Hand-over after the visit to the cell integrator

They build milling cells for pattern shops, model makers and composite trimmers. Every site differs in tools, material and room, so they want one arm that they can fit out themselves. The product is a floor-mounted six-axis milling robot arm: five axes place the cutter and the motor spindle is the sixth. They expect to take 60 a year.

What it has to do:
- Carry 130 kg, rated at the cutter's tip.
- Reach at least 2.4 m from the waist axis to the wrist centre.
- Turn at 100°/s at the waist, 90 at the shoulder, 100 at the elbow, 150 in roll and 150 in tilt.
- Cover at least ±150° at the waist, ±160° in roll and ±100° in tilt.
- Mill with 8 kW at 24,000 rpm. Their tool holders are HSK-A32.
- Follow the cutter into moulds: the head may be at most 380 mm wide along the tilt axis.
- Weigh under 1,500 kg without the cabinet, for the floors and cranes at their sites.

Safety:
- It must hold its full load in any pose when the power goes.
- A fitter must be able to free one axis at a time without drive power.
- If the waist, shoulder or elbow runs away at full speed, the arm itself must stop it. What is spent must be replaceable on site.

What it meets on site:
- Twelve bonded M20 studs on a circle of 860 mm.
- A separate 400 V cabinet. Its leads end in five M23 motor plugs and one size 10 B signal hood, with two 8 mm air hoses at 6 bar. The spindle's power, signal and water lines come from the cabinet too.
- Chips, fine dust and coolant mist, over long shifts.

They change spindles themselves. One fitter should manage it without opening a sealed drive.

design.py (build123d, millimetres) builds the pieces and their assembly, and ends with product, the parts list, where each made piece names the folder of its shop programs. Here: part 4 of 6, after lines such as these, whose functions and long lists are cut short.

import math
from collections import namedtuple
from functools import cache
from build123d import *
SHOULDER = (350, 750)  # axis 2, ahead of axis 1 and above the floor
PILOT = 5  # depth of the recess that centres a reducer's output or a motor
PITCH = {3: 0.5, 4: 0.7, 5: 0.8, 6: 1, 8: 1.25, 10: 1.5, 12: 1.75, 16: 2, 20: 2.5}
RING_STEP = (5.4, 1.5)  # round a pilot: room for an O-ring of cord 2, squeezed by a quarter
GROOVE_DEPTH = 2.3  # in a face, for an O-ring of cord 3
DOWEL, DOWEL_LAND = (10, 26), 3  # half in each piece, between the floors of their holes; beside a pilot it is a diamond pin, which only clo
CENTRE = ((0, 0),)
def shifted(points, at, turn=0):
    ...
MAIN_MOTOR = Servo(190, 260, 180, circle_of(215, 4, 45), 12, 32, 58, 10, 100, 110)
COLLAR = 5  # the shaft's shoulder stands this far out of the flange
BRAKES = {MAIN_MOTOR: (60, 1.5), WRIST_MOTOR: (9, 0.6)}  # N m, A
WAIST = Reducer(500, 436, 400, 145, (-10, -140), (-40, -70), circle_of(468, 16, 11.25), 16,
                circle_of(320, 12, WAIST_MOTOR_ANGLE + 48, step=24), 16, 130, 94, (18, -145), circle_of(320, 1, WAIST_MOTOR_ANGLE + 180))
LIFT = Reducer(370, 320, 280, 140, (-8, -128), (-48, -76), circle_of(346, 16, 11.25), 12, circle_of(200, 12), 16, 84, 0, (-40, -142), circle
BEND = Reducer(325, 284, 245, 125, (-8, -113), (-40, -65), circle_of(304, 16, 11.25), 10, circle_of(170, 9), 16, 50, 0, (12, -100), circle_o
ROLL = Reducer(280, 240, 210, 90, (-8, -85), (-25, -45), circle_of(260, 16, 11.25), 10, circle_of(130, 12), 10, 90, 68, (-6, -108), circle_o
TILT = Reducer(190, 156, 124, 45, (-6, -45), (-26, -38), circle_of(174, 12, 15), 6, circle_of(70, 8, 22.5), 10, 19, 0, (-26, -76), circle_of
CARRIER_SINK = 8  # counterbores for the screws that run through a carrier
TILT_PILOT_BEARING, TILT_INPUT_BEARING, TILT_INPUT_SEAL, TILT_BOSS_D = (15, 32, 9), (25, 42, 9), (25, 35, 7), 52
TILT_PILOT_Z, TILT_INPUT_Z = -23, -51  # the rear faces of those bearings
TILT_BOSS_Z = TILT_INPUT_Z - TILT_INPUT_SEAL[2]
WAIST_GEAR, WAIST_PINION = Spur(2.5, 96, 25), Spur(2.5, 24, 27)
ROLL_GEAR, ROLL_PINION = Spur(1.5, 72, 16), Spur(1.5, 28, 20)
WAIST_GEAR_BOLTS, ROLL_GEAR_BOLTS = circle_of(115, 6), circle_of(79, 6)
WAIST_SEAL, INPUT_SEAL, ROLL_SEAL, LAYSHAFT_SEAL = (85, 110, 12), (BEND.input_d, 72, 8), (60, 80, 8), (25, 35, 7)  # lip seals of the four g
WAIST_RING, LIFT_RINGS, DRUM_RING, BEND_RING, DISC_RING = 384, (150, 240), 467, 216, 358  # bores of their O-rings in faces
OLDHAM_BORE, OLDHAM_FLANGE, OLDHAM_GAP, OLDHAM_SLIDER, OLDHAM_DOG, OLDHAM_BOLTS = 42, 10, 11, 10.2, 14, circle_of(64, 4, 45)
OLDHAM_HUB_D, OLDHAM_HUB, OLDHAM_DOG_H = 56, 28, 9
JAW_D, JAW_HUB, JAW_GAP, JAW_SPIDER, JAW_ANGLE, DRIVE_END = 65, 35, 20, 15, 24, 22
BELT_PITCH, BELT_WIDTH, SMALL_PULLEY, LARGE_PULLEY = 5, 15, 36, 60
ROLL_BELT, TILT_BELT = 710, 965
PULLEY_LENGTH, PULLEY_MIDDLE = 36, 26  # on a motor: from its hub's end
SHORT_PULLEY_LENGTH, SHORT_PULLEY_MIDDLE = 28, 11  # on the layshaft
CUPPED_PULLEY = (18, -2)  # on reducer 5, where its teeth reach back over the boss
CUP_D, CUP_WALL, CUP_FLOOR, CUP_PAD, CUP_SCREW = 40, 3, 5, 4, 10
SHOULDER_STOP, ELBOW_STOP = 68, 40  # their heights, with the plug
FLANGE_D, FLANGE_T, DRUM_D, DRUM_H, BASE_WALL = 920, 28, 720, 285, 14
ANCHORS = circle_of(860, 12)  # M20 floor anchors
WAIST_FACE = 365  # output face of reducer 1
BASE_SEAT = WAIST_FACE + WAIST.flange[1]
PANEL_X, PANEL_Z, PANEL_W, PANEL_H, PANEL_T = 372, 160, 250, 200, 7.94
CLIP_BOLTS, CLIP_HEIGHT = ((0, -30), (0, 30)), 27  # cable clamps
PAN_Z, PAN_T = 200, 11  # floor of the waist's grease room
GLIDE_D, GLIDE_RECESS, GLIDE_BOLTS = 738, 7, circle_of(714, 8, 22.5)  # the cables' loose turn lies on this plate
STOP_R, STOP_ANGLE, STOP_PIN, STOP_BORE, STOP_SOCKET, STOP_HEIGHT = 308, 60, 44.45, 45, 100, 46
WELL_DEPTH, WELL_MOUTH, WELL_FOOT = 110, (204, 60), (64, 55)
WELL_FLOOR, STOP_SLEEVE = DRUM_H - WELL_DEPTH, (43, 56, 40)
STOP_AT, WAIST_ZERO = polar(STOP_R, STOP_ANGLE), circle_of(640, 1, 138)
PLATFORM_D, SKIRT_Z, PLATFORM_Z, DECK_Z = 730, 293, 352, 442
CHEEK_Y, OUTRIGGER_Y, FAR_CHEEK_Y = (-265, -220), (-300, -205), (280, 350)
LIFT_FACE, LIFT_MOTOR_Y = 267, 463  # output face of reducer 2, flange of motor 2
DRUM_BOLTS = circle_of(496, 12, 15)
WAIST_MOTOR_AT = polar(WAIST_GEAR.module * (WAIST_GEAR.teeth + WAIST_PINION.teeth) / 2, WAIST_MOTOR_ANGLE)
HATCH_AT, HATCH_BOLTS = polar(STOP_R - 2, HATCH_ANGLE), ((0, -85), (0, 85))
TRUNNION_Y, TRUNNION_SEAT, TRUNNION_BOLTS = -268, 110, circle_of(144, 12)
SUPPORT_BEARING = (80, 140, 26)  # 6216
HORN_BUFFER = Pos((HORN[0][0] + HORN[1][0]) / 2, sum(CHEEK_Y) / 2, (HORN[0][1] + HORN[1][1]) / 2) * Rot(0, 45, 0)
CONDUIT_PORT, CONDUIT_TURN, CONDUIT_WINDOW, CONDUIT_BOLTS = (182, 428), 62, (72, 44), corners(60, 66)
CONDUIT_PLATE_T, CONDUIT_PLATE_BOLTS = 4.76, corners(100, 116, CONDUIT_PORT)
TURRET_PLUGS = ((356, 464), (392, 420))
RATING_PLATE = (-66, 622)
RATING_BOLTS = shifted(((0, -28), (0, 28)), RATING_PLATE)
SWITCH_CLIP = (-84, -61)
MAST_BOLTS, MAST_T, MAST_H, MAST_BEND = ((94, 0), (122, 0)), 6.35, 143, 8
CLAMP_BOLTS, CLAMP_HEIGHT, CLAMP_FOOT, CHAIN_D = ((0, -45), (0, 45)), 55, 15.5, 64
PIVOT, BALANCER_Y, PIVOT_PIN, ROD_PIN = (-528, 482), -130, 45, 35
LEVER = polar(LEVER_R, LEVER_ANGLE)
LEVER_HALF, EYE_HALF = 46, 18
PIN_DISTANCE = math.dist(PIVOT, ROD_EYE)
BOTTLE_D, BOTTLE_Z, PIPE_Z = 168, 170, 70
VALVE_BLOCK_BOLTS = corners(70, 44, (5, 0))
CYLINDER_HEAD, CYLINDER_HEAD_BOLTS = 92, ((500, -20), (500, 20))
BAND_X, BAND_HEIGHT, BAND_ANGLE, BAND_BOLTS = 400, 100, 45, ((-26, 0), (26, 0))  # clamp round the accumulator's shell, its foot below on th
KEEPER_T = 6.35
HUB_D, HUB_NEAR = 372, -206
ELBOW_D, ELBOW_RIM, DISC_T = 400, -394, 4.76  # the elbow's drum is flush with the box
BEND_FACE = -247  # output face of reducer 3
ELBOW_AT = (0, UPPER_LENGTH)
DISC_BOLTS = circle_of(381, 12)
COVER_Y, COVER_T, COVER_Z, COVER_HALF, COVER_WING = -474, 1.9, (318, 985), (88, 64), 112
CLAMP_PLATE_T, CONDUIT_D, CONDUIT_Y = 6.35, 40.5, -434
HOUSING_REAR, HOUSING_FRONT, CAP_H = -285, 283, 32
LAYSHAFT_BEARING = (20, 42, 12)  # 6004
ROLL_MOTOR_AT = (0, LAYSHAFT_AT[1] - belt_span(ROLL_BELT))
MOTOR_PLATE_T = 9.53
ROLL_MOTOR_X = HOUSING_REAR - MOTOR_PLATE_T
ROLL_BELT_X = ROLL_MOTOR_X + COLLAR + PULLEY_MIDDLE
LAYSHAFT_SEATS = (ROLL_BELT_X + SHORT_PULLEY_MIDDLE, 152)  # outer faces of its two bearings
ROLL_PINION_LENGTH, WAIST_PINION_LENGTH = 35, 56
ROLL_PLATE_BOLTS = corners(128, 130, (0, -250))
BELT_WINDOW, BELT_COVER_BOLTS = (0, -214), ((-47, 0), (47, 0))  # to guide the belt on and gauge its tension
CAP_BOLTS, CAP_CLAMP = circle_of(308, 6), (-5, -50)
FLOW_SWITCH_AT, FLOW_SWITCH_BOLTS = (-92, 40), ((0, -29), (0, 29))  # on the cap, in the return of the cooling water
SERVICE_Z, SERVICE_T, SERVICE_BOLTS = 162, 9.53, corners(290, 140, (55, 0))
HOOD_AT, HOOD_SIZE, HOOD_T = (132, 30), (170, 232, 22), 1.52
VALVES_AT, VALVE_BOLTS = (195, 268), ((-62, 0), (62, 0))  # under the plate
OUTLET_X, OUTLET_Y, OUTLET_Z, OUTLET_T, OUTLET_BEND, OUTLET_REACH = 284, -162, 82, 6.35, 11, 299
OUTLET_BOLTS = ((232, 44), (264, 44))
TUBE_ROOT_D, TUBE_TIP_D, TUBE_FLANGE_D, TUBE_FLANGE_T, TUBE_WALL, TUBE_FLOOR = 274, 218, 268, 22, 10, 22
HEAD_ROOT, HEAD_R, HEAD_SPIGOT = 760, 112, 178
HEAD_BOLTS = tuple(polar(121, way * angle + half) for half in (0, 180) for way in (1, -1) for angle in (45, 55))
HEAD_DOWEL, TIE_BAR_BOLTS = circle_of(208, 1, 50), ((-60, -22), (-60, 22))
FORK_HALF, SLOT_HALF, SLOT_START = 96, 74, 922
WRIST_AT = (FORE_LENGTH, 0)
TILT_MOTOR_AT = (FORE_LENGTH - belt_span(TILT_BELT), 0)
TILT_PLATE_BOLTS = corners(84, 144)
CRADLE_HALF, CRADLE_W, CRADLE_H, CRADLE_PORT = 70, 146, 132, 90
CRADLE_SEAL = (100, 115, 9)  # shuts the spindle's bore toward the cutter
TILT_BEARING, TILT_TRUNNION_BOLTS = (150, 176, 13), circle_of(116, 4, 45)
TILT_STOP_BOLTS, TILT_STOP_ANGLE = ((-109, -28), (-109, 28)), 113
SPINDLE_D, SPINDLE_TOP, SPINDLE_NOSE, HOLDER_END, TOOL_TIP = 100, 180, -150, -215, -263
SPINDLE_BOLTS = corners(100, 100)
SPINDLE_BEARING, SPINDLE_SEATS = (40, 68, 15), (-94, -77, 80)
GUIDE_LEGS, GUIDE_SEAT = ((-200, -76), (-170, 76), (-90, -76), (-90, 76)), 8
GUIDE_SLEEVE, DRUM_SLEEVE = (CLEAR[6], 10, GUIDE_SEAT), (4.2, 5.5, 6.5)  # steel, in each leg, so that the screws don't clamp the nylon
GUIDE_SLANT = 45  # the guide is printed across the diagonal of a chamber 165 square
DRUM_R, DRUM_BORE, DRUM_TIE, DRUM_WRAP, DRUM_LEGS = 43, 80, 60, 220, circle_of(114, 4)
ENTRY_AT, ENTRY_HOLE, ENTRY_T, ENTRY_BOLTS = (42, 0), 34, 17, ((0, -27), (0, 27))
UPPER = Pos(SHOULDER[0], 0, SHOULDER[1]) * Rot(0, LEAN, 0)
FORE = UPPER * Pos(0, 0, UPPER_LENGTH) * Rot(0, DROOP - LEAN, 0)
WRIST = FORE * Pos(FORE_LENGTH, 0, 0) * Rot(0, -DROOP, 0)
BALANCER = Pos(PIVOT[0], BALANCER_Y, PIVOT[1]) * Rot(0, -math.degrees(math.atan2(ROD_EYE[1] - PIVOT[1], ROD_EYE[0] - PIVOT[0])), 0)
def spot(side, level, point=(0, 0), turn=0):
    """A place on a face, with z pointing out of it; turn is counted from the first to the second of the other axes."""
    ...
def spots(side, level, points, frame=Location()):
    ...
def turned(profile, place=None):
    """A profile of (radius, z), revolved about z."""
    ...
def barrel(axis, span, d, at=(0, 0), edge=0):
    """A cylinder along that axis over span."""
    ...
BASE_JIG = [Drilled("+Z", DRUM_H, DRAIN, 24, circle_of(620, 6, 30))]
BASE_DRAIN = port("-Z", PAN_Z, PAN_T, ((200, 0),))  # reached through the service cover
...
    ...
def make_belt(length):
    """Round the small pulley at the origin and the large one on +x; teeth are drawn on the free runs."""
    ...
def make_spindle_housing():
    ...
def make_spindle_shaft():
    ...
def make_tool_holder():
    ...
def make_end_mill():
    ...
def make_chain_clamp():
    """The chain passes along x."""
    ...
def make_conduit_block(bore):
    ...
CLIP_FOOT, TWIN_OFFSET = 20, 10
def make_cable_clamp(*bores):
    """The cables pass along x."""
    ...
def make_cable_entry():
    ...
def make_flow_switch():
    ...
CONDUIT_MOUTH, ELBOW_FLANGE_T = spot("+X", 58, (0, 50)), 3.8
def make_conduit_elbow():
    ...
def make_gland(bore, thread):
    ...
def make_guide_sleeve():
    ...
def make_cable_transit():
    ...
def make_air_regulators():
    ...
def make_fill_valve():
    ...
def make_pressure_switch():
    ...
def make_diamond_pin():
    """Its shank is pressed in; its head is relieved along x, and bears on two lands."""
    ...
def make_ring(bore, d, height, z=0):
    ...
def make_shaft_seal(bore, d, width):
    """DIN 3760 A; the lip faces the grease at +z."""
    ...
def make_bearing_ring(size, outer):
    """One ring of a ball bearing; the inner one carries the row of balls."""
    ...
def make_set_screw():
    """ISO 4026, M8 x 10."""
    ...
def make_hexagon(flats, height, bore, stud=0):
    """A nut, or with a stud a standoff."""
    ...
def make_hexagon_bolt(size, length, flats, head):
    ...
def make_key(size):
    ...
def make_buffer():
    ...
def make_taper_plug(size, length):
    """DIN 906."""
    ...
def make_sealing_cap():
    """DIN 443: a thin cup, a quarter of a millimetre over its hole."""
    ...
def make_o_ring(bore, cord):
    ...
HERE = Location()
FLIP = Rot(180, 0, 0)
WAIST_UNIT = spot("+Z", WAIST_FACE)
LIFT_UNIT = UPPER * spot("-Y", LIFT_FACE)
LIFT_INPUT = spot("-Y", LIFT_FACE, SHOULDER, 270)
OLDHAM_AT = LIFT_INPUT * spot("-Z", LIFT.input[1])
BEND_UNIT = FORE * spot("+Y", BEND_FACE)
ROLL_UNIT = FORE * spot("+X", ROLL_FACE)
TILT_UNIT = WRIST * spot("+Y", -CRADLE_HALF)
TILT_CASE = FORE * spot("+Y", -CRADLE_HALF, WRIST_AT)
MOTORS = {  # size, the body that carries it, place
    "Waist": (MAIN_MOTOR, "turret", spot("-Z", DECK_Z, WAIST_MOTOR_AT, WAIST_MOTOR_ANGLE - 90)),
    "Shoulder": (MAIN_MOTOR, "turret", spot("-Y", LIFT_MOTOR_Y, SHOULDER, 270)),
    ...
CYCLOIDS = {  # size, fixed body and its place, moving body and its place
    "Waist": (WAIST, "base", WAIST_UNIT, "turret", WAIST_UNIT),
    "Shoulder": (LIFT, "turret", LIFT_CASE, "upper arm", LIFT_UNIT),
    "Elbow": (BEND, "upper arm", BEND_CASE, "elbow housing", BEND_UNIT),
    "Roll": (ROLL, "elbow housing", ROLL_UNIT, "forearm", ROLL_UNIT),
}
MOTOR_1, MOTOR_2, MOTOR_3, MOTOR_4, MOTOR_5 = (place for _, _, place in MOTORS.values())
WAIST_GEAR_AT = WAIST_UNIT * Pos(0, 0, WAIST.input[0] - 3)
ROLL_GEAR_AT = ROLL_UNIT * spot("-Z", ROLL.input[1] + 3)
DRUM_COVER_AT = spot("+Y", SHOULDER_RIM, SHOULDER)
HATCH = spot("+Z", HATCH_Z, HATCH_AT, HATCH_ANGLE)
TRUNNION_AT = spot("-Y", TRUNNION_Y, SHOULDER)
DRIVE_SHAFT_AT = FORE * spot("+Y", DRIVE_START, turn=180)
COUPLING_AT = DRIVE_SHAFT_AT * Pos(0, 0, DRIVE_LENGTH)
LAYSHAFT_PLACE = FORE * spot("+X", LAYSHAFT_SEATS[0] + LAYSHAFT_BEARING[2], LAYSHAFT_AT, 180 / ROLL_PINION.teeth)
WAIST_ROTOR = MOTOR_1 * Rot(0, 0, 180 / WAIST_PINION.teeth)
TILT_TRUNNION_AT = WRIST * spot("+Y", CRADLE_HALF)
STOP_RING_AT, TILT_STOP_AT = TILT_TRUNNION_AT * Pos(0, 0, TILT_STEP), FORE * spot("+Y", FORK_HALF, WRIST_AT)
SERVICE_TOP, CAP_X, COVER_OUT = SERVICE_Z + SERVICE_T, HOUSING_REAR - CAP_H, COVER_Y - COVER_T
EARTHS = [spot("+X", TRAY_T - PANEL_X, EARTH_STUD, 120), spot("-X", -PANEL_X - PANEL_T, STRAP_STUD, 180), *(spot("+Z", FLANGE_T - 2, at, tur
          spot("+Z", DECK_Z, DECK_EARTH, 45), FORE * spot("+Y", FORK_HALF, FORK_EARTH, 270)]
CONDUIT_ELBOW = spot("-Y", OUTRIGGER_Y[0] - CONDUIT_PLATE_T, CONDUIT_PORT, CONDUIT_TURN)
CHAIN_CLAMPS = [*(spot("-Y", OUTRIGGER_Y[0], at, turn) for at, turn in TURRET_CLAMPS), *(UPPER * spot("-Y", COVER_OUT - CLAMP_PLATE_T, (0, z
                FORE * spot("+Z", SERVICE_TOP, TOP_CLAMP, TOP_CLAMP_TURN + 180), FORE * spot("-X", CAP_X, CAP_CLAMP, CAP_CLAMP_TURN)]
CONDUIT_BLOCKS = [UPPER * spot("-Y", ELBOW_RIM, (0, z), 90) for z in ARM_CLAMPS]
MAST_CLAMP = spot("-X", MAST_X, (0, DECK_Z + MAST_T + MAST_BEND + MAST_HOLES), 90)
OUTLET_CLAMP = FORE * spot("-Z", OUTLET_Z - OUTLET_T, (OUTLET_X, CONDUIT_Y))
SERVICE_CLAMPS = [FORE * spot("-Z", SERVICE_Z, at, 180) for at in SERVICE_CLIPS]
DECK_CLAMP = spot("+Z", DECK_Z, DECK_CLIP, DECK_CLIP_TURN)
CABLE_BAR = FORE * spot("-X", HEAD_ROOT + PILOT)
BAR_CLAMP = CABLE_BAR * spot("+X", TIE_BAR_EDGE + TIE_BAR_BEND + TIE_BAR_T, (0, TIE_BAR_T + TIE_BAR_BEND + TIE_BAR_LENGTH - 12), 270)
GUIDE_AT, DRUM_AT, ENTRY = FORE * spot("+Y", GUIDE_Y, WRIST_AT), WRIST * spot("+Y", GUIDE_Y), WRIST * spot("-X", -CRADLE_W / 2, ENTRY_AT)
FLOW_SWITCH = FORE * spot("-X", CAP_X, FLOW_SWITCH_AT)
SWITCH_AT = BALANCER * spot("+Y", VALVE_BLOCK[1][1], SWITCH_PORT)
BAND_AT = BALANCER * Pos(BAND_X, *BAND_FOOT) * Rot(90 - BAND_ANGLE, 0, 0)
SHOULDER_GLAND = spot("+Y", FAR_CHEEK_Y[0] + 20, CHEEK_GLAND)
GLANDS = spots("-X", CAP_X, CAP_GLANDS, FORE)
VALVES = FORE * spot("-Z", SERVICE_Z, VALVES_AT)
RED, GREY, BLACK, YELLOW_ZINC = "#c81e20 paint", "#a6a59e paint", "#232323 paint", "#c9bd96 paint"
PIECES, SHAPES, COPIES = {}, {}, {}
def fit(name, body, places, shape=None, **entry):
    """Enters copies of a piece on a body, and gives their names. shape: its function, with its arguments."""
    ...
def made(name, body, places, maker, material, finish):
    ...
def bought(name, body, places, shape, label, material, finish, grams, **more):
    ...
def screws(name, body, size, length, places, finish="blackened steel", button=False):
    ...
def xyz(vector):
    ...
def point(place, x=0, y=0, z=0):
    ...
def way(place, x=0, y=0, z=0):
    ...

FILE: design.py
def threads(side, level, size, depth, points=CENTRE, male=False, pitch=None):
    return [{"male": male, "d": size, "pitch": pitch or PITCH[size], "from": point(p), "to": point(p, z=-depth)} for p in spots(side, level, points)]


def place_of(copy):
    name, _, number = copy.rpartition("-")
    return COPIES[name][int(number) - 1][1]


def put(copies, travel, source=None):
    """A step of the assembly; unless told otherwise the copies come in along their own z, from above (or below, if travel is negative)."""
    return {"put": copies, "from": source or way(place_of(copies[0]), z=travel), "travel": abs(travel)}


def screw_in(name, body, size, length, places, *finish):
    return put(screws(name, body, size, length, places, *finish), length + 2)


def group(name, steps, source, travel):
    return [{"group": name, "steps": [{"put": steps[0]}, *steps[1:]]}, put(["@" + name], travel, source)]


def motor(axis, rotor_place=None):
    m, body, place = MOTORS[axis]
    rating, grams = ("5.7 kW, 27 N m, 11 A, to 3000", (7000, 10500, 7000, 4200, 130)) if m is MAIN_MOTOR else ("2.2 kW, 7 N m, 4.5 A, to 4500", (1700, 2400, 1700, 700, 200))
    label = f"AC servo motor 400 V {rating} rpm, with shaft seal, resolver, Pt1000 winding sensor and 24 V holding brake {BRAKES[m][0]} N m"
    return [*bought(f"{axis} motor case", body, place, (make_motor_case, m), label, "aluminium", BLACK, grams[0]),
            *bought(f"{axis} motor stator", body, place, (make_motor_stator, m), label, "electrical steel", "copper", grams[1]),
            *bought(f"{axis} motor rotor", f"{axis.lower()} rotor", rotor_place or place, (make_motor_rotor, m), label, "steel", "bright steel", grams[2],
                    threads=threads("+Z", m.shaft_length, motor_end_screw(m), 24)),
            *bought(f"{axis} motor brake", body, place, (make_motor_brake, m), label, "steel", "zinc steel", grams[3]),
            *bought(f"{axis} motor resolver", body, place, (make_motor_resolver, m), label, "steel", "brass", grams[4])]


def cycloid(axis, label, kilograms, input_body, input_place, side, bolts=(), screw=0):
    g, fixed, case, moving, output = CYCLOIDS[axis]
    rings = [case * Pos(0, 0, z) for z in (-CARRIER_RIM - MAIN_BEARING_W, g.case[1])]
    return [*bought(f"{axis} reducer case", fixed, case, (make_cycloid_case, g), label, "alloy steel", "grey steel", 300 * kilograms),
            *bought(f"{axis} reducer carrier", moving, output, (make_cycloid_carrier, g), label, "alloy steel", "bright steel", 575 * kilograms,
                    threads=threads("+Z", 0, g.out_screw, 2 * g.out_screw, g.out_bolts) if g.bore else []),
            *bought(f"{axis} reducer input", input_body, input_place, (make_cycloid_input, g, side, bolts, screw), label, "alloy steel", "blackened steel", 42 * kilograms,
                    threads=threads(side, g.input[side == "-Z"], screw, 2 * screw + 4, bolts) if bolts else []),
            *bought(f"{axis} main bearing", fixed, rings, (make_ring, *main_bearing_size(g)), label, "bearing steel", "bright steel", 40 * kilograms),
            *bought(f"{axis} output shaft seal", fixed, case * spot("-Z", g.case[0]), (make_shaft_seal, g.out_d, g.out_d + 18, 10), label, "rubber FKM", "black rubber", 3 * kilograms)]


def case_screws(axis, length, side):
    g, body, case, _, _ = CYCLOIDS[axis]
    return screw_in(f"{axis} case screw", body, g.case_screw, length, spots(side, g.flange[side == "-Z"], g.case_bolts, case))


def carrier_screws(axis, length):
    g, _, _, body, output = CYCLOIDS[axis]
    return screw_in(f"{axis} carrier screw", body, g.out_screw, length, spots("-Z", CARRIER_SINK - g.length, g.out_bolts, output))


def motor_screws(axis, length):
    m, body, place = MOTORS[axis]
    return screw_in(f"{axis} motor screw", body, m.screw, length, spots("-Z", -motor_flange_t(m), m.bolts, place))


def end_screw(name, body, place, size=6):
    """A thick washer and a screw that hold a hub on its shaft."""
    bore, d, t = (13, 40, 7) if size == 12 else (6.6, 24, 2)
    washer = bought(f"{name} washer", body, place, (make_ring, bore, d, t), f"shaft end washer {bore} x {d} x {t}", "steel", "zinc steel", d * d * t // 180)
    name, seat = f"{name} screw, thread lock", place * Pos(0, 0, t)
    return [put(washer, 10), put(fit(name, body, seat, (make_hexagon_bolt, 12, 30, 18, 7.5), bought="ISO4017 M12x30"), 32) if size == 12 else screw_in(name, body, size, 16, seat)]


def slot_screws(name, body, places):
    """Screws on washers, in the slots that tension a belt."""
    return [put(fit(f"{name} washer", body, places, (make_ring, 6.4, 12, 1.6), bought="ISO7089 M6"), 10),
            screw_in(f"{name} screw", body, 6, 20, [place * Pos(0, 0, 1.6) for place in places])]


def pulley(name, body, place, teeth, sizes=(PULLEY_LENGTH, PULLEY_MIDDLE)):
    label = f"timing pulley HTD 5M, {teeth} teeth, 15 mm belt, bore 19, keyway" + f", counterbored {TILT_BOSS_D + 6}" * (sizes == CUPPED_PULLEY)
    return [put(bought(name, body, place, (make_pulley, teeth, *sizes), label, "aluminium", "aluminium", 6 * teeth - 50), 40), *end_screw(name, body, place * Pos(0, 0, sizes[0]))]


def keyed_hub(name, body, place, shape, coupling, grams, d, bore):
    """The hub of a coupling, and its set screw."""
    return [put(bought(name, body, place, shape, f"{coupling}: hub, bore {bore} with keyway", "steel", "blackened steel", grams, threads=threads("-X", -d / 2, 8, (d - bore) / 2, HUB_SCREW)), 60),
            put(fit(f"{name} set screw, thread lock", body, spots("-X", -bore / 2 - 10, HUB_SCREW, place), make_set_screw, bought="ISO4026 M8x10"), 20)]


def belt(name, body, place, length):  # endless: hung on the small pulley, then slid on the large one from its side
    return {"put": bought(name, body, place, (make_belt, length), f"timing belt HTD 5M, 15 wide, endless, {length} long", "rubber", "black rubber", length // 18, flexible=True), "in_place": "wound"}


def bearing(name, label, size, grams, places, outer_body, inner_body):
    return [bought(f"{name} {ring} ring", body, places, (make_bearing_ring, size, ring == "outer"), label, "bearing steel", "bright steel", grams // 2)
            for ring, body in (("outer", outer_body), ("inner", inner_body))]


def keys(name, body, shaft, d, size, levels):
    places = spots("+X", d / 2 - KEY_SINK[size[0]], [(0, z) for z in levels], shaft)
    return put(bought(name, body, places, (make_key, size), "parallel key DIN 6885 A {} x {} x {}".format(*size), "steel C45", "bright steel", math.prod(size) // 135), 12)


def crush_stop(axis, body, place, height, maker=None):
    """A cup, its screw and its plug. The first stop of an axis names the cup's function."""
    cup, screw, plug = (f"{axis} {what}" for what in ("crush cup", "stop screw, thread lock", "buffer"))
    floor, rim = place * Pos(0, 0, CUP_FLOOR), place * Pos(0, 0, height - CUP_PAD)
    if maker:
        made(cup, body, [], maker, PLATE, "blackened steel")
        screws(screw, body, CUP_SCREW, 20, [], button=True)
        bought(plug, body, [], make_buffer, f"polyurethane plug buffer {CUP_D} x {CUP_PAD}, for a bore of {CUP_D - 2 * CUP_WALL:g}", "rubber", "black rubber", 10)
    return [put(fit(cup, body, place), 10), put(fit(screw, body, floor), height + 20), put(fit(plug, body, rim), 10)]


def cable_clamp(name, body, places, bores, length, nut_behind=0):
    steps = [put(bought(name, body, places, (make_cable_clamp, *bores), f"split cable clamp for {' and '.join(map(str, bores))} mm", "PP", "black plastic", 60), 30),
             screw_in(f"{name} screw", body, 6, length, [p for place in places for p in spots("+Z", CLIP_FOOT, CLIP_BOLTS, place)])]
    if nut_behind:
        steps.append(put(fit(f"{name} nut", body, spots("-Z", -nut_behind, CLIP_BOLTS, places[0]), (make_hexagon, 10, 5.2, 6), bought="ISO4032 M6"), 15))
    return steps


def gland(name, body, place, bore, wall):
    return [put(bought(name, body, place, (make_gland, bore, wall + 8), f"split cable gland M40 for {bore} mm", "PA6", "black plastic", 50,
                       threads=threads("+Z", 0, 40, wall + 8, male=True, pitch=1.5)), 70),
            put(bought(f"{name} nut", body, place * spot("-Z", -wall), (make_hexagon, 46, 6, 40), "gland lock nut M40 x 1.5", "PA6", "black plastic", 5,
                       threads=threads("+Z", 6, 40, 6, pitch=1.5)), 30)]


def o_ring(name, body, place, bore, cord=3):
    return put(fit(name, body, place, (make_o_ring, bore, cord), bought=f"ORING {bore}x{cord}"), 20)


def lip_seal(name, body, place, size):
    return bought(name, body, place, (make_shaft_seal, *size), "rotary shaft seal {} x {} x {}, type A".format(*size), "rubber NBR", "black rubber",
                  math.ceil((size[1] ** 2 - size[0] ** 2) * size[2] / 1000))


def face_ring(name, body, place, bore):
    """In its groove, under that place on the face."""
    return o_ring(name, body, place * Pos(0, 0, -GROOVE_DEPTH / 2), bore)


def diamond_pin(name, body, frame, points):
    """Its relief points at the pilot."""
    places = [frame * spot("+Z", -DOWEL[1] / 2, (x, y), math.degrees(math.atan2(y, x))) for x, y in points]
    return put(bought(name, body, places, make_diamond_pin, "diamond locating pin {} x {}, head g6, shank p6, hardened and ground".format(*DOWEL), "steel", "bright steel", 13), 35)


def hard_washers(name, body, places):
    return bought(name, body, places, (make_ring, 10.5, 20, 2), "hardened washer 10.5 x 20 x 2, 300 HV", "steel", "blackened steel", 4)


def post(name, body, place, height):
    return put(bought(name, body, place, (make_hexagon, 10, height, 6, 6), f"hexagon standoff M6 x {height}, male and female", "steel", "zinc steel", height // 2,
                      threads=threads("+Z", height, 6, height - 3) + threads("+Z", 0, 6, 6, male=True)), 10)


def plugs(name, body, ports, frame=HERE, finish="zinc steel"):
    size, length = ports.size, 8 if ports.fine == 1 else 10
    return put(bought(name, body, spots(ports.side, ports.level, ports.points, frame), (make_taper_plug, size, length), f"taper screw plug DIN 906 M{size}x{ports.fine}, coated with sealant",
                      "steel", finish, size * size * length // 200, threads=threads("+Z", 0, size, length, male=True, pitch=ports.fine)), length + 2)


CAPPED = []


def sealing_caps(casting, body, holes, frame=HERE):
    """They shut the fixture holes of that casting."""
    places = spots(holes.side, holes.level, holes.points, frame)
    copies = fit("Sealing cap", body, places) if CAPPED else bought("Sealing cap", body, places, make_sealing_cap, "sealing cap DIN 443, 8 mm", "steel", RED, 1)
    CAPPED.extend([copy, f"{casting}-1", "press"] for copy in copies)
    return put(copies, 10)


STEEL, PLATE, STRONG_PLATE, GEAR_STEEL = "steel C45", "mild steel S235", "structural steel S355", "alloy steel 42CrMo4"
SHEET_ALLOY, CAST_ALLOY = "aluminium 5052-H32", "aluminium A356"
ABOVE, NEAR, FAR = [0, 0, 1], [0, -1, 0], [0, 1, 0]
AHEAD, BEHIND, ON_TOP = way(FORE, x=1), way(FORE, x=-1), way(FORE, z=1)
HEAVY_DUTY = "heavy-duty connector, screened housing size 10 B, three modules of 17 crimp contacts 160 V 10 A"
MOTOR_CONNECTOR = "M23 power connector, 6 contacts 630 V 28 A, screened, IP67"

BASE = made("Base", "base", HERE, make_base, "cast iron", RED)
ANCHOR_STUD = 60  # the studs are bonded 170 deep into the floor, and only what stands out of it is drawn
FLOOR_ANCHORS = bought("Floor anchor", "base", spots("+Z", 0, ANCHORS), (barrel, "Z", (0, ANCHOR_STUD), 20), "bonded anchor stud M20", "steel", YELLOW_ZINC, 148,
                       threads=threads("+Z", ANCHOR_STUD, 20, ANCHOR_STUD, male=True))
EARTH_SCREWS = screws("Earth screw", "base", 6, 12, EARTHS[:4], "brass") + fit("Earth screw", "turret", EARTHS[4]) + fit("Earth screw", "forearm", EARTHS[5])
BASE_STEPS = [
    {"put": BASE},
    put(made("Glide plate", "base", spot("-Z", GLIDE_RECESS), make_glide_plate, SHEET_ALLOY, "aluminium"), 20),
    screw_in("Glide plate screw, thread lock", "base", 5, 10, spots("-Z", GLIDE_RECESS - GLIDE_PLATE.t, GLIDE_BOLTS), "zinc steel", True),
    put(FLOOR_ANCHORS, 40),
    put(fit("Anchor washer", "base", spots("+Z", FLANGE_T - 2, ANCHORS), (make_ring, 21, 37, 3), bought="ISO7089 M20", finish=YELLOW_ZINC), 40),
    put(fit("Anchor nut", "base", spots("+Z", FLANGE_T + 1, ANCHORS), (make_hexagon, 30, 18, 20), bought="ISO4032 M20", finish=YELLOW_ZINC), 40),
    put(made("Stop pin", "base", Pos(*STOP_AT, WELL_FLOOR), make_stop_pin, STRONG_PLATE, "blackened steel"), STOP_SOCKET + WELL_DEPTH + 10),
    put(bought("Waist buffer", "base", Pos(*STOP_AT, DRUM_H + 3), (make_ring, *STOP_SLEEVE), "polyurethane buffer sleeve {} x {} x {}".format(*STOP_SLEEVE), "rubber", "black rubber", 45), 50),
    sealing_caps("Base", "base", BASE_JIG[0]),
    plugs("Waist drain plug", "base", BASE_DRAIN),
    put(lip_seal("Waist sleeve seal", "base", Pos(0, 0, PAN_Z + PAN_T - WAIST_SEAL[2]), WAIST_SEAL), 100),
    o_ring("Waist case O-ring", "base", Pos(0, 0, BASE_SEAT - RING_STEP[1] / 2), WAIST.body_d, 2),
    put(made("Panel gasket", "base", spot("-X", PANEL_GASKET.t - PANEL_X, turn=180), make_panel_gasket, "rubber NBR", "black rubber"), 10),
    *group("waist reducer", [
        cycloid("Waist", "hollow cycloidal reducer, 45 to 1, 4000 N m, main bearings for 24 kN m", 110, "waist gear", WAIST_UNIT, "+Z", WAIST_GEAR_BOLTS, 8),
        diamond_pin("Waist dowel", "turret", WAIST_UNIT, WAIST.dowel),
    ], ABOVE, 130),
    case_screws("Waist", 60, "+Z"),
    put(made("Waist gear", "waist gear", WAIST_GEAR_AT, make_waist_gear, GEAR_STEEL, "bright steel"), 20),
    screw_in("Waist gear screw, thread lock", "waist gear", 8, 40, spots("+Z", WAIST_GEAR.width, WAIST_GEAR_BOLTS, WAIST_GEAR_AT)),
]
TURRET_STEPS = [
    *group("turret", [
        made("Turret", "turret", HERE, make_turret, "ductile iron", RED),
        sealing_caps("Turret", "turret", TURRET_JIG[0]),
        put(made("Waist sleeve", "turret", Pos(0, 0, DECK_Z), make_waist_sleeve, STEEL, "bright steel"), 260),
        face_ring("Waist O-ring", "turret", spot("-Z", WAIST_FACE), WAIST_RING),
    ], ABOVE, 260),
    screw_in("Turret screw", "turret", 16, 100, spots("+Z", DECK_Z, WAIST.out_bolts)),  # their heads lie above the grease
    put(EARTH_SCREWS[4:5], 14),
    plugs("Drum plug", "turret", TURRET_PORTS[0]),
    plugs("Waist grease plug", "turret", TURRET_PORTS[1]),
    put(made("Stop hatch", "turret", HATCH, make_stop_hatch, "steel DC01", RED), 20),
    screw_in("Stop hatch screw", "turret", 6, 12, spots("+Z", COVER_T, HATCH_BOLTS, HATCH)),
    o_ring("Waist motor O-ring", "turret", Pos(*WAIST_MOTOR_AT, DECK_Z - PILOT + RING_STEP[1] / 2), MAIN_MOTOR.pilot - 4, 2),
    put(bought("Cable transit", "turret", Pos(0, 0, DECK_Z + 5), make_cable_transit, "split round cable transit for a bore of 76, with a sealed way for each cable", "rubber EPDM", "black rubber", 170), 40),
    *group("waist drive", [
        motor("Waist", WAIST_ROTOR),
        put(made("Waist pinion", "waist rotor", WAIST_ROTOR * spot("-Z", COLLAR + WAIST_PINION_LENGTH), make_waist_pinion, GEAR_STEEL, "bright steel"), -60),
        *end_screw("Waist pinion", "waist rotor", WAIST_ROTOR * Pos(0, 0, COLLAR + WAIST_PINION_LENGTH), 12),
    ], ABOVE, 400),
    motor_screws("Waist", 30),
    *group("mast", [made("Cable mast", "turret", Pos(0, 0, DECK_Z), make_cable_mast, PLATE, BLACK), *cable_clamp("Mast clamp", "turret", [MAST_CLAMP], [35], 35, MAST_T)], ABOVE, 200),
    screw_in("Mast screw, thread lock", "turret", 6, 16, spots("+Z", DECK_Z + MAST_T, MAST_BOLTS)),
    *cable_clamp("Deck clamp", "turret", [DECK_CLAMP], [27], 30),
    *cable_clamp("Switch cable clamp", "turret", [spot("+Z", DECK_Z, SWITCH_CLIP)], [5], 30),
    *gland("Shoulder gland", "turret", SHOULDER_GLAND, 15, 20),
    *crush_stop("Shoulder", "turret", HORN_BUFFER, SHOULDER_STOP, make_shoulder_crush_cup),
    put(made("Conduit plate", "turret", spot("-Y", OUTRIGGER_Y[0]), make_conduit_plate, PLATE, RED), 10),
    screw_in("Conduit plate screw", "turret", 5, 12, spots("-Y", OUTRIGGER_Y[0] - CONDUIT_PLATE_T, CONDUIT_PLATE_BOLTS), "zinc steel"),
    put(bought("Conduit elbow", "turret", CONDUIT_ELBOW, make_conduit_elbow, "split flange elbow for corrugated conduit 40 mm", "PA6", "black plastic", 140), 20),
    screw_in("Conduit elbow screw", "turret", 4, 8, spots("+Z", ELBOW_FLANGE_T, CONDUIT_BOLTS, CONDUIT_ELBOW), "zinc steel"),
    put(made("Rating plate", "turret", spot("-Y", CHEEK_Y[0], RATING_PLATE), make_rating_plate, SHEET_ALLOY, "dark grey paint"), 10),
    screw_in("Rating plate screw", "turret", 4, 8, spots("-Y", CHEEK_Y[0] - RATING.t, RATING_BOLTS), "zinc steel"),
    put(bought("Blanking plug", "turret", spots("-Y", CHEEK_Y[0], TURRET_PLUGS), (turned, ((0, -14), (10, -14), (10, 0), (21, 0), (21, 14, 8), (0, 14))), "blanking plug M20", "PA6", "black plastic", 20,
               threads=threads("+Z", 0, 20, 14, male=True)), 20),
]
SUPPORT = bearing("Support bearing", "deep groove ball bearing 6216-2RS, 80 x 140 x 26", SUPPORT_BEARING, 1400, UPPER * spot("+Y", HUB_NEAR), "upper arm", "turret")
CYLINDER = "hydraulic balancer cylinder 63/36 x 360, 180 bar, with dry bushes in both eyes and a breather"
OLDHAM, JAW_COUPLING = "flat Oldham coupling 84, 100 N m, for 1 mm of offset", "backlash-free jaw coupling size 28, 95 N m"
SHOULDER_STEPS = [
    *group("upper arm", [
        made("Upper arm", "upper arm", UPPER, make_upper_arm, "ductile iron", RED),
        put(SUPPORT[0] + SUPPORT[1], -40),
        *(face_ring(f"Hub {which} O-ring", "upper arm", UPPER * spot("+Y", LIFT_FACE), bore) for which, bore in zip(("inner", "outer"), LIFT_RINGS)),
        *crush_stop("Shoulder", "upper arm", UPPER * FRONT_BUFFER_AT, SHOULDER_STOP),
        *(plugs(f"Elbow {use} plug", "upper arm", ports, UPPER) for use, ports in zip(("fill", "drain"), ARM_PORTS)),
    ], way(UPPER, 1, 0, 2), 600),
    o_ring("Shoulder case O-ring", "turret", spot("+Y", LIFT_SEAT - RING_STEP[1] / 2, SHOULDER), LIFT.body_d, 2),
    *group("shoulder reducer", [
        cycloid("Shoulder", "cycloidal reducer, 192 to 1, 4500 N m, main bearings for 8.8 kN m", 66, "shoulder rotor", LIFT_INPUT, "-Z", OLDHAM_BOLTS, 6),
        diamond_pin("Shoulder dowel", "upper arm", LIFT_UNIT, LIFT.dowel),
    ], FAR, 200),
    case_screws("Shoulder", 50, "-Z"),
    carrier_screws("Shoulder", 160),
    put(bought("Oldham flange", "shoulder rotor", OLDHAM_AT, make_oldham_flange, OLDHAM + ": flange", "steel", "blackened steel", 320), 20),
    screw_in("Oldham flange screw, thread lock", "shoulder rotor", 6, 16, spots("+Z", OLDHAM_FLANGE - 6, OLDHAM_BOLTS, OLDHAM_AT)),
    put(bought("Oldham slider", "shoulder rotor", OLDHAM_AT * Pos(0, 0, OLDHAM_FLANGE + (OLDHAM_GAP - OLDHAM_SLIDER) / 2), make_oldham_slider, OLDHAM + ": slider", "bronze", "brass", 300), 20),
    put(made("Shoulder trunnion", "turret", TRUNNION_AT, make_shoulder_trunnion, STEEL, RED), 100),
    screw_in("Trunnion screw", "turret", 10, 30, spots("+Z", 9, TRUNNION_BOLTS, TRUNNION_AT)),
    *group("drum cover", [
        made("Drum cover", "turret", DRUM_COVER_AT, make_drum_cover, "cast iron", RED),
        face_ring("Drum O-ring", "turret", DRUM_COVER_AT * FLIP, DRUM_RING),
        plugs("Grease plug", "turret", DRUM_COVER_TAPS[0], DRUM_COVER_AT),
    ], FAR, 60),
    screw_in("Drum cover screw", "turret", 10, 35, spots("+Z", DRUM_COVER_T, DRUM_BOLTS, DRUM_COVER_AT)),
    o_ring("Shoulder motor O-ring", "turret", DRUM_COVER_AT * Pos(0, 0, DRUM_COVER_H - PILOT + RING_STEP[1] / 2), MAIN_MOTOR.pilot - 4, 2),
    *group("shoulder drive", [
        motor("Shoulder"),
        *keyed_hub("Oldham hub", "shoulder rotor", MOTOR_2 * Pos(0, 0, COLLAR), make_oldham_hub, OLDHAM, 450, OLDHAM_HUB_D, MAIN_MOTOR.shaft),
    ], FAR, 80),
    motor_screws("Shoulder", 30),
    *group("balancer", [
        bought("Balancer barrel", "balancer", BALANCER, make_cylinder_barrel, CYLINDER, "steel", BLACK, 15000,
               threads=threads("+Z", 50, 8, 22, VALVE_BLOCK_BOLTS) + threads("+Y", CYLINDER_HEAD / 2, 8, 16, CYLINDER_HEAD_BOLTS))
        + bought("Balancer rod", "balancer rod", BALANCER * Pos(PIN_DISTANCE, 0, 0), make_cylinder_rod, CYLINDER, "steel", "chrome", 6200),
        *group("oil block", [
            made("Oil block", "balancer", BALANCER, make_oil_block, STEEL, "blackened steel"),
            put(bought("Pipe union", "balancer", BALANCER * spot("+X", VALVE_BLOCK[1][0], (0, PIPE_Z)), make_pipe_union, "cutting ring union M20x1.5 with soft seal, for pipe 15.9, 250 bar", "steel", "blackened steel", 120,
                       threads=threads("+Z", 0, 20, 13, male=True, pitch=1.5)), 20),
            put(bought("Fill valve", "balancer", BALANCER * spot("-X", VALVE_BLOCK[0][0], (0, PIPE_Z)), make_fill_valve, "fill and test coupling M20x1.5 with relief valve, 180 bar", "steel",
                       "blackened steel", 170, threads=threads("+Z", 0, 20, 13, male=True, pitch=1.5)), 20),
            put(bought("Pressure switch", "balancer", SWITCH_AT, make_pressure_switch, "pressure switch with gauge display, 250 bar, M20x1.5, 24 V, M12 socket", "stainless steel", "bright steel", 260,
                       threads=threads("+Z", 0, 20, 13, male=True, pitch=1.5)), 20),
            put(made("Oil pipe", "balancer", BALANCER * spot("+X", OIL_PIPE_SPAN[0], (0, PIPE_Z)), make_oil_pipe, PLATE, "blackened steel"), 20),
        ], way(BALANCER, x=-1), 40),
        put(made("Accumulator bracket", "balancer", BALANCER * Pos(0, 0, VALVE_BLOCK[1][2]), make_accumulator_bracket, PLATE, BLACK), 20),
        screw_in("Oil block screw", "balancer", 8, 60, [BALANCER * spot("+Z", VALVE_BLOCK[1][2] + SADDLE_T * (at[0] > 0), at) for at in VALVE_BLOCK_BOLTS]),
    ], way(BALANCER, -1, 0, 0.6), 500),
    put(made("Pivot pin", "turret", spot("+Y", PIVOT_FACES[1], PIVOT), make_pivot_pin, GEAR_STEEL, "blackened steel"), 190),
    put(made("Pivot cap", "turret", spot("-Y", PIVOT_FACES[0], PIVOT), make_pivot_cap, PLATE, "blackened steel"), 10),
    screw_in("Pivot screw, thread lock", "turret", 16, 80, spot("-Y", PIVOT_FACES[0] - KEEPER_T, PIVOT)),
    put(made("Rod pin", "upper arm", UPPER * spot("+Y", BALANCER_Y + LEVER_HALF, LEVER), make_rod_pin, GEAR_STEEL, "blackened steel"), 95),
    put(made("Keeper plate", "upper arm", UPPER * spot("-Y", BALANCER_Y + LEVER_HALF - ROD_PIN_LENGTH, LEVER), make_keeper_plate, PLATE, "blackened steel"), 200, way(UPPER, -1, 0, 1)),
    screw_in("Keeper screw, thread lock", "upper arm", 10, 25, UPPER * spot("-Y", BALANCER_Y + LEVER_HALF - ROD_PIN_LENGTH - KEEPER_T, LEVER)),
    put(bought("Accumulator elbow", "balancer", BALANCER * spot("+Z", VALVE_BLOCK[1][2], (10, 0)), make_accumulator_elbow, "adjustable hydraulic elbow M20x1.5 with soft seals, 250 bar", "steel", BLACK, 900,
               threads=threads("+Z", 0, 20, 13, male=True, pitch=1.5) + threads("+X", 40, 20, 16, ((0, BOTTLE_Z - VALVE_BLOCK[1][2]),), pitch=1.5)), 20),
    put(bought("Accumulator", "balancer", BALANCER * spot("+X", 50, (0, BOTTLE_Z)), make_accumulator, "bladder accumulator 6 l, 210 bar", "steel", "#333234 paint", 14000,
               threads=threads("+Z", 0, 20, 14, male=True, pitch=1.5)), 35),
    put(bought("Accumulator clamp", "balancer", BAND_AT, make_accumulator_clamp, "rubber lined band clamp for accumulator 168, with foot", "steel", "#333234 paint", 620,
               threads=threads("-Z", 0, 8, 15, BAND_BOLTS)), 190, way(BALANCER, x=1)),
    put(made("Accumulator stay", "balancer", BALANCER * spot("-Y", CYLINDER_HEAD / 2 + STAY_T), make_accumulator_stay, STRONG_PLATE, BLACK), -40),
    screw_in("Stay screw, thread lock", "balancer", 8, 20, spots("+Y", CYLINDER_HEAD / 2 + STAY_T, CYLINDER_HEAD_BOLTS, BALANCER)),
    put(fit("Stay screw, thread lock", "balancer", spots("-Z", -STAY_T, BAND_BOLTS, BAND_AT)), 22),
]

LAY_BEARING = [copy for ring, body, sizes in (("outer", "elbow housing", (27.5, LAYSHAFT_BEARING[1])), ("inner", "layshaft", (LAYSHAFT_BEARING[0], 27)))  # open, in the gears' grease
               for copy in fit(f"Layshaft bearing {ring} ring", body, LAYSHAFT_PLACE * Pos(0, 0, LAYSHAFT_BODY), (make_ring, *sizes, LAYSHAFT_BEARING[2]), bought="BEARING 6004")]
PULLEY_BEARING = bearing("Pulley bearing", "sealed ball bearing 6004-2RS, 20 x 42 x 12", LAYSHAFT_BEARING, 70, LAYSHAFT_PLACE * FLIP, "elbow housing", "layshaft")
ELBOW_STEPS = [
    o_ring("Elbow case O-ring", "upper arm", UPPER * spot("-Y", BEND_SEAT + RING_STEP[1] / 2, ELBOW_AT), BEND.body_d, 2),
    *group("elbow reducer", [
        cycloid("Elbow", "cycloidal reducer, 171 to 1, 3200 N m, main bearings for 7 kN m", 44, "elbow rotor", FORE * spot("+Y", BEND_FACE, turn=180), "+Z"),
        diamond_pin("Elbow dowel", "elbow housing", BEND_UNIT, BEND.dowel),
    ], NEAR, 180),
    case_screws("Elbow", 45, "-Z"),
    *group("elbow housing", [
        made("Elbow housing", "elbow housing", FORE, make_elbow_housing, CAST_ALLOY, RED),
        put(lip_seal("Elbow input seal", "elbow housing", FORE * spot("-Y", BEND_FACE + INPUT_SEAL[2] + 1), INPUT_SEAL), 20),
        *(sealing_caps("Elbow housing", "elbow housing", holes, FORE) for holes in HOUSING_JIG),
        put(lip_seal("Roll sleeve seal", "elbow housing", FORE * spot("+X", LAYSHAFT_SEATS[1] - ROLL_SEAL[2]), ROLL_SEAL), 150),
        put(lip_seal("Layshaft seal", "elbow housing", LAYSHAFT_PLACE * Pos(0, 0, LAYSHAFT_BODY - LAYSHAFT_SEAL[2] - 2), LAYSHAFT_SEAL), 160),
        *group("layshaft", [made("Layshaft", "layshaft", LAYSHAFT_PLACE, make_layshaft, STEEL, "bright steel"), put(PULLEY_BEARING[0] + PULLEY_BEARING[1], 50)], BEHIND, 480),
        put(LAY_BEARING, 150),  # by a sleeve that presses on both rings
        face_ring("Elbow O-ring", "elbow housing", FORE * spot("-Y", BEND_FACE), BEND_RING),
        *crush_stop("Elbow", "elbow housing", FORE * ELBOW_BUFFERS[0], ELBOW_STOP, make_elbow_crush_cup),
        *crush_stop("Elbow", "elbow housing", FORE * ELBOW_BUFFERS[1], ELBOW_STOP),
    ], FAR, 80),
    carrier_screws("Elbow", 150),
    *(plugs(f"Roll {use} plug", "elbow housing", ports, FORE) for use, ports in zip(("fill", "drain"), HOUSING_PORTS)),
    plugs("Roll vent plug", "elbow housing", VENT_TAP, FORE * VENT_AT, "blackened steel"),
    face_ring("Elbow disc O-ring", "upper arm", UPPER * spot("-Y", ELBOW_RIM, ELBOW_AT), DISC_RING),
    put(made("Elbow disc", "upper arm", UPPER * spot("-Y", ELBOW_RIM, ELBOW_AT), make_elbow_disc, SHEET_ALLOY, RED), 20),
    screw_in("Elbow disc screw, thread lock", "upper arm", 6, 16, spots("-Y", ELBOW_RIM - DISC_T, shifted(DISC_BOLTS, ELBOW_AT), UPPER), RED, True),
    *group("elbow drive", [
        made("Elbow drive shaft", "elbow rotor", DRIVE_SHAFT_AT, make_elbow_drive_shaft, STEEL, "bright steel"),
        keys("Drive shaft key", "elbow rotor", DRIVE_SHAFT_AT, DRIVE_END, DRIVE_KEY, DRIVE_KEYS),
        *keyed_hub("Drive shaft hub", "elbow rotor", COUPLING_AT * Pos(0, 0, -JAW_HUB), (make_jaw_hub, DRIVE_END, DRIVE_KEY[0]), JAW_COUPLING, 880, JAW_D, DRIVE_END),
        put(bought("Coupling spider", "elbow rotor", COUPLING_AT, make_jaw_spider, JAW_COUPLING + ": polyurethane spider, 92 Shore A", "rubber", "yellow plastic", 25), 25),
    ], FAR, 450),
    *group("elbow motor", [
        motor("Elbow"),
        *keyed_hub("Elbow motor hub", "elbow rotor", MOTOR_3 * Pos(0, 0, MAIN_MOTOR.shaft_length - JAW_HUB), (make_jaw_hub, MAIN_MOTOR.shaft, MAIN_MOTOR.key), JAW_COUPLING, 760, JAW_D, MAIN_MOTOR.shaft),
    ], FAR, 90),
    motor_screws("Elbow", 35),
    keys("Pinion key", "layshaft", LAYSHAFT_PLACE, LAYSHAFT_END, SMALL_KEY, LAYSHAFT_KEYS[1:]),
    put(made("Roll pinion", "layshaft", LAYSHAFT_PLACE * spot("-Z", LAYSHAFT_ENDS[1] + 1), make_roll_pinion, GEAR_STEEL, "bright steel"), -140),
    *end_screw("Roll pinion", "layshaft", LAYSHAFT_PLACE * Pos(0, 0, LAYSHAFT_ENDS[1] + 1)),
    keys("Pulley key", "layshaft", LAYSHAFT_PLACE, LAYSHAFT_END, SMALL_KEY, LAYSHAFT_KEYS[:1]),
    *pulley("Layshaft pulley", "layshaft", LAYSHAFT_PLACE * spot("-Z", -LAYSHAFT_BEARING[2]), LARGE_PULLEY, (SHORT_PULLEY_LENGTH, SHORT_PULLEY_MIDDLE)),
    *group("roll motor", [
        motor("Roll"),
        put(made("Roll motor plate", "elbow housing", FORE * spot("+X", ROLL_MOTOR_X), make_roll_motor_plate, PLATE, RED), 50),
        motor_screws("Roll", 20),
        *pulley("Roll motor pulley", "roll rotor", MOTOR_4 * Pos(0, 0, COLLAR), SMALL_PULLEY),
    ], BEHIND, 80),
    belt("Roll belt", "elbow housing", FORE * spot("+X", ROLL_BELT_X, ROLL_MOTOR_AT, 90), ROLL_BELT),
    *slot_screws("Roll plate", "elbow housing", spots("-X", ROLL_MOTOR_X, ROLL_PLATE_BOLTS, FORE)),
    put(made("Belt cover", "elbow housing", FORE * spot("-X", ROLL_MOTOR_X, BELT_WINDOW), make_belt_cover, "steel DC01", RED), 20),
    screw_in("Belt cover screw", "elbow housing", 4, 10, spots("-X", ROLL_MOTOR_X - COVER_T, shifted(BELT_COVER_BOLTS, BELT_WINDOW), FORE)),
    o_ring("Roll case O-ring", "elbow housing", FORE * spot("+X", ROLL_SEAT - RING_STEP[1] / 2), ROLL.body_d, 2),
    *group("roll reducer", [
        cycloid("Roll", "hollow cycloidal reducer, 36.75 to 1, 1200 N m, main bearings for 3.9 kN m, and 7.8 kN m in an emergency stop", 27, "roll gear", ROLL_UNIT, "-Z", ROLL_GEAR_BOLTS, 5),
        diamond_pin("Roll dowel", "forearm", ROLL_UNIT, ROLL.dowel),
        put(made("Roll gear", "roll gear", ROLL_GEAR_AT, make_roll_gear, GEAR_STEEL, "bright steel"), 20),
        screw_in("Roll gear screw, thread lock", "roll gear", 5, 25, spots("+Z", ROLL_GEAR.width, ROLL_GEAR_BOLTS, ROLL_GEAR_AT)),
    ], AHEAD, 140),
    case_screws("Roll", 40, "+Z"),
]
TILT_LABEL = "strain wave reducer, sealed short cup unit 50, 100 to 1, 466 N m mean and 686 at peak, with crossed roller bearing and input shaft on two ball bearings"
TILT_RINGS = bearing("Tilt bearing", "thin section ball bearing 150 x 176 x 13, sealed", TILT_BEARING, 520, FORE * spot("+Y", FORK_HALF - TILT_BEARING[2], WRIST_AT), "forearm", "cradle")
SPINDLE = "water-cooled motor spindle 400 V 8 kW, 24000 rpm, 3.2 N m, HSK-A32, with encoder, clamp sensors and Pt1000 winding sensor"
SPINDLE_RINGS = bearing("Spindle bearing", SPINDLE, SPINDLE_BEARING, 170, [WRIST * Pos(0, 0, z) for z in SPINDLE_SEATS], "cradle", "spindle shaft")
HEAD_WASHERS = hard_washers("Head washer", "forearm", spots("-X", HEAD_ROOT - TUBE_FLANGE_T, HEAD_BOLTS, FORE))
HEAD_SCREWS = screws("Head screw", "forearm", 10, 45, spots("-X", HEAD_ROOT - TUBE_FLANGE_T - 2, HEAD_BOLTS, FORE), RED)
FOREARM_STEPS = [
    *group("forearm", [
        made("Forearm tube", "forearm", ROLL_UNIT, make_forearm_tube, CAST_ALLOY, RED),
        put(made("Roll sleeve", "forearm", ROLL_UNIT * Pos(0, 0, TUBE_FLOOR), make_roll_sleeve, STEEL, "bright steel"), 640),
        diamond_pin("Head dowel", "forearm", ROLL_UNIT * Pos(0, 0, TUBE_LENGTH), HEAD_DOWEL),
        face_ring("Forearm O-ring", "forearm", ROLL_UNIT * FLIP, TUBE_RING_SEAT[0] - 6),
    ], AHEAD, 180),
    put(hard_washers("Forearm washer", "forearm", spots("+Z", TUBE_FLOOR, ROLL.out_bolts, ROLL_UNIT)), 20),
    screw_in("Forearm screw", "forearm", 10, 40, spots("+Z", TUBE_FLOOR + 2, ROLL.out_bolts, ROLL_UNIT)),  # by an extension of 500
    put(fit("Blanking plug", "forearm", ROLL_UNIT * TUBE_PLUG_AT), 20),
]
HEAD_STEPS = [
    *group("head", [
        made("Fork", "forearm", FORE, make_fork, CAST_ALLOY, "#b9babb paint"),
        *group("cradle", [
            made("Spindle cradle", "cradle", WRIST, make_spindle_cradle, "aluminium 7075-T6", "aluminium"),
            put(lip_seal("Cradle seal", "cradle", WRIST * spot("-Z", CRADLE_SEAL[2] - CRADLE_H / 2), CRADLE_SEAL), 20),
            o_ring("Cradle port O-ring", "cradle", TILT_TRUNNION_AT * Pos(0, 0, -RING_STEP[1] / 2), CRADLE_PORT, 2),
            o_ring("Spindle O-ring", "cradle", WRIST * Pos(0, 0, (CRADLE_H - RING_STEP[1]) / 2), SPINDLE_D, 2),
        ], AHEAD, 230),
        diamond_pin("Tilt dowel", "cradle", TILT_UNIT * Rot(180, 0, 0), TILT.dowel),  # into the cradle, which rests on an anvil through the far cheek's bore
        *group("tilt reducer", [
            bought("Tilt reducer case", "forearm", TILT_CASE, make_tilt_reducer_case, TILT_LABEL, "alloy steel", "grey steel", 3000)
            + bought("Tilt flexspline", "cradle", TILT_UNIT, make_tilt_flexspline, TILT_LABEL, "alloy steel", "bright steel", 2200, threads=threads("+Z", 0, 10, 20, TILT.out_bolts))
            + bought("Tilt wave generator", "tilt input", TILT_CASE, make_tilt_wave_generator, TILT_LABEL, "alloy steel", "blackened steel", 1000, threads=threads("-Z", TILT.input[1], 6, 18))
            + bought("Tilt input bearing", "forearm", TILT_CASE * Pos(0, 0, TILT_INPUT_Z), (make_ring, *TILT_INPUT_BEARING), TILT_LABEL, "bearing steel", "bright steel", 42)
            + bought("Tilt pilot bearing", "cradle", TILT_UNIT * Pos(0, 0, TILT_PILOT_Z), (make_ring, *TILT_PILOT_BEARING), TILT_LABEL, "bearing steel", "bright steel", 30)
            + bought("Tilt input shaft seal", "forearm", TILT_CASE * Pos(0, 0, TILT_BOSS_Z), (make_shaft_seal, *TILT_INPUT_SEAL), TILT_LABEL, "rubber FKM", "black rubber", 5),
        ], NEAR, 70),
        screw_in("Tilt case screw", "forearm", 6, 25, spots("-Z", TILT.flange[1], TILT.case_bolts, TILT_CASE)),
        screw_in("Cradle screw", "cradle", 10, 25, spots("+Y", CRADLE_SEAT, TILT.out_bolts, WRIST)),
        put(TILT_RINGS[0] + TILT_RINGS[1], 30),
        put(made("Tilt trunnion", "cradle", TILT_TRUNNION_AT, make_tilt_trunnion, "aluminium 7075-T6", "aluminium"), 40),
        put(made("Tilt stop ring", "cradle", STOP_RING_AT, make_tilt_stop_ring, PLATE, "zinc steel"), 10),
        screw_in("Tilt trunnion screw", "cradle", 8, 50, spots("+Z", TILT_STOP_RING.t, TILT_TRUNNION_BOLTS, STOP_RING_AT)),
        put(made("Tilt stop", "forearm", TILT_STOP_AT, make_tilt_stop, PLATE, "zinc steel"), 10),
        screw_in("Tilt stop screw", "forearm", 8, 20, spots("+Z", TILT_STOP.t, TILT_STOP_BOLTS, TILT_STOP_AT)),
        put(made("Cable drum", "cradle", DRUM_AT, make_cable_drum, "PA12", "white plastic"), 30),
        put(bought("Drum sleeve", "cradle", spots("+Z", DRUM_FOOT, DRUM_LEGS, DRUM_AT), (make_ring, *DRUM_SLEEVE), "compression limiter {} x {} x {}".format(*DRUM_SLEEVE),
                   "steel", "zinc steel", 0.5), 40),
        screw_in("Cable drum screw, thread lock", "cradle", 4, 12, spots("+Z", DRUM_SEAT, DRUM_LEGS, DRUM_AT)),
        put(made("Cable guide", "forearm", GUIDE_AT * Rot(-GUIDE_SLANT, 0, 0), make_cable_guide, "PA12", "white plastic"), 50, FAR),
        put(bought("Guide sleeve", "forearm", spots("+Z", GUIDE_FOOT, GUIDE_LEGS, GUIDE_AT), make_guide_sleeve, "flanged compression limiter {} x {} x {}".format(*GUIDE_SLEEVE),
                   "steel", "zinc steel", 4), 50),
        screw_in("Cable guide screw, thread lock", "forearm", 6, 16, spots("+Z", GUIDE_FOOT + GUIDE_SEAT, GUIDE_LEGS, GUIDE_AT)),
        put(EARTH_SCREWS[5:], 14),
        put(bought("Fork drain", "forearm", spots(*FORK_DRAIN[:2], FORK_DRAIN.points, FORE), (make_hexagon_bolt, 12, 10, 17, 7), "drain and vent plug M12x1.5, IP66", "PA6", "black plastic", 4,
                   threads=threads("+Z", 0, 12, 10, male=True, pitch=1.5)), 14),
        *pulley("Tilt pulley", "tilt input", TILT_CASE * spot("-Z", TILT_BOSS_Z - 1), LARGE_PULLEY, CUPPED_PULLEY),
        *group("tilt motor", [
            motor("Tilt"),
            put(made("Tilt motor plate", "forearm", MOTOR_5, make_tilt_motor_plate, PLATE, "zinc steel"), 50),
            motor_screws("Tilt", 20),
            *pulley("Tilt motor pulley", "tilt rotor", MOTOR_5 * Pos(0, 0, COLLAR), SMALL_PULLEY),
        ], NEAR, 200),
        belt("Tilt belt", "forearm", FORE * spot("-Y", -FORK_HALF - COLLAR - PULLEY_MIDDLE, TILT_MOTOR_AT), TILT_BELT),
        *slot_screws("Tilt plate", "forearm", spots("+Z", MOTOR_PLATE_T, TILT_PLATE_BOLTS, MOTOR_5)),
        put(made("Cable bar", "forearm", CABLE_BAR, make_cable_bar, PLATE, "zinc steel"), 20),
        screw_in("Cable bar screw, thread lock", "forearm", 6, 16, spots("+Z", TIE_BAR_T, TIE_BAR_BOLTS, CABLE_BAR)),
        *cable_clamp("Bar clamp", "forearm", [BAR_CLAMP], [12, 20], 30, TIE_BAR_T),
    ], AHEAD, 150),
    *({"put": [copy for copy, (_, z) in zip(copies, HEAD_BOLTS) if z * up > 0], "path": [xyz(Vector(BEHIND) * back), xyz(Vector(ON_TOP) * up * 150)]}
      for copies, back in ((HEAD_WASHERS, 10), (HEAD_SCREWS, 47)) for up in (1, -1)),
    put(bought("Cable entry", "cradle", ENTRY, make_cable_entry, "split cable entry frame with gasket and a grommet for each line, IP66", "PA6", "black plastic", 45), 20),
    screw_in("Cable entry screw, thread lock", "cradle", 5, 25, spots("+Z", ENTRY_T, ENTRY_BOLTS, ENTRY)),
    put(bought("Spindle housing", "cradle", WRIST, make_spindle_housing, SPINDLE, "stainless steel", "bright steel", 14000)
        + bought("Spindle shaft", "spindle shaft", WRIST, make_spindle_shaft, SPINDLE, "steel", "bright steel", 3500) + SPINDLE_RINGS[0] + SPINDLE_RINGS[1], 330),
    screw_in("Spindle screw, thread lock", "cradle", 8, 25, spots("+Z", CRADLE_H / 2 + 14, SPINDLE_BOLTS, WRIST)),
    put(bought("Tool holder", "spindle shaft", WRIST, make_tool_holder, "shrink chuck HSK-A32 for 10 mm", "steel", "bright steel", 200), -30),
    put(bought("End mill", "spindle shaft", WRIST, make_end_mill, "carbide end mill 10 x 80", "carbide", "grey steel", 60), -40),
]
DRESS_STEPS = [
    *group("rear cap", [
        made("Rear cap", "elbow housing", FORE * spot("-X", HOUSING_REAR), make_rear_cap, CAST_ALLOY, "#c4c4c4 paint"),
        *gland("Spindle gland", "elbow housing", GLANDS[0], 20, 12),
        *gland("Tilt gland", "elbow housing", GLANDS[1], 12, 12),
        put(bought("Flow switch", "elbow housing", FLOW_SWITCH, make_flow_switch, "water flow switch 24 V, opens under 1 l/min, push-in ports for 6 mm hose, M12 socket", "brass", "brass", 240), 20),
        screw_in("Flow switch screw", "elbow housing", 5, 16, spots("+Z", 5, FLOW_SWITCH_BOLTS, FLOW_SWITCH)),
    ], BEHIND, 30),
    screw_in("Rear cap screw", "elbow housing", 6, 45, spots("-X", CAP_X, CAP_BOLTS, FORE), "zinc steel"),
    *group("service plate", [
        made("Service plate", "elbow housing", FORE * Pos(0, 0, SERVICE_Z), make_service_plate, SHEET_ALLOY, "aluminium"),
        put(bought("Air regulators", "elbow housing", VALVES, make_air_regulators, "block of two air pressure regulators, 10 bar", "aluminium", "aluminium", 550), 20),
        screw_in("Air regulator screw", "elbow housing", 5, 16, spots("+Z", 6, VALVE_BOLTS, VALVES)),
        *cable_clamp("Service clamp", "elbow housing", SERVICE_CLAMPS, [24], 30),
    ], ON_TOP, 80),
    screw_in("Service plate screw, thread lock", "elbow housing", 8, 25, spots("+Z", SERVICE_TOP, SERVICE_BOLTS, FORE), "zinc steel"),
    post("Hood post", "elbow housing", FORE * spot("+Z", SERVICE_TOP, HOOD_AT), HOOD_SIZE[2]),
    put(made("Service hood", "elbow housing", FORE * spot("+Z", SERVICE_TOP + HOOD_SIZE[2], HOOD_AT), make_service_hood, "steel DC01", "#7d8890 paint"), 40),
    screw_in("Hood screw, thread lock", "elbow housing", 6, 12, FORE * spot("+Z", SERVICE_TOP + HOOD_SIZE[2] + HOOD_T, HOOD_AT)),
    put(made("Conduit bracket", "elbow housing", FORE * spot("-Y", OUTLET_Y), make_conduit_bracket, STRONG_PLATE, RED), 40),
    screw_in("Conduit bracket screw, thread lock", "elbow housing", 8, 20, spots("-Y", OUTLET_Y - OUTLET_T, OUTLET_BOLTS, FORE)),
    *cable_clamp("Conduit clamp", "elbow housing", [OUTLET_CLAMP], [CONDUIT_D], 35, OUTLET_T),
    put(bought("Conduit block", "upper arm", CONDUIT_BLOCKS[0], (make_conduit_block, CONDUIT_D), "split pipe clamp, heavy series, for 40 mm", "PP", "black plastic", 220), 20),
    put(bought("Conduit guide", "upper arm", CONDUIT_BLOCKS[1], (make_conduit_block, 68), "split pipe guide, heavy series, bore 68 mm", "PP", "black plastic", 160), 20),
    put(made("Arm cover", "upper arm", UPPER * spot("-Y", COVER_Y), make_arm_cover, "steel DC01", RED), 100),
    put(made("Clamp plate", "upper arm", [place * Pos(0, 0, -CLAMP_PLATE_T) for place in CHAIN_CLAMPS[2:4]], make_clamp_plate, SHEET_ALLOY, "aluminium"), 20),
    put(bought("Chain clamp", "turret", CHAIN_CLAMPS[:2], make_chain_clamp, "mounting bracket for three-axis energy chain", "PA6", "black plastic", 210), 20),
    screw_in("Turret clamp screw", "turret", 8, 30, [p for place in CHAIN_CLAMPS[:2] for p in spots("+Z", CLAMP_FOOT, CLAMP_BOLTS, place)], "zinc steel"),
    put(fit("Chain clamp", "upper arm", CHAIN_CLAMPS[2:4]), 20),
    screw_in("Arm clamp screw, thread lock", "upper arm", 8, 120, [p for place in CHAIN_CLAMPS[2:4] for p in spots("+Z", CLAMP_FOOT, CLAMP_BOLTS, place)], "zinc steel"),
    put(fit("Chain clamp", "elbow housing", CHAIN_CLAMPS[4]), 20),
    screw_in("Top clamp screw", "elbow housing", 8, 25, spots("+Z", CLAMP_FOOT, CLAMP_BOLTS, CHAIN_CLAMPS[4]), "zinc steel"),
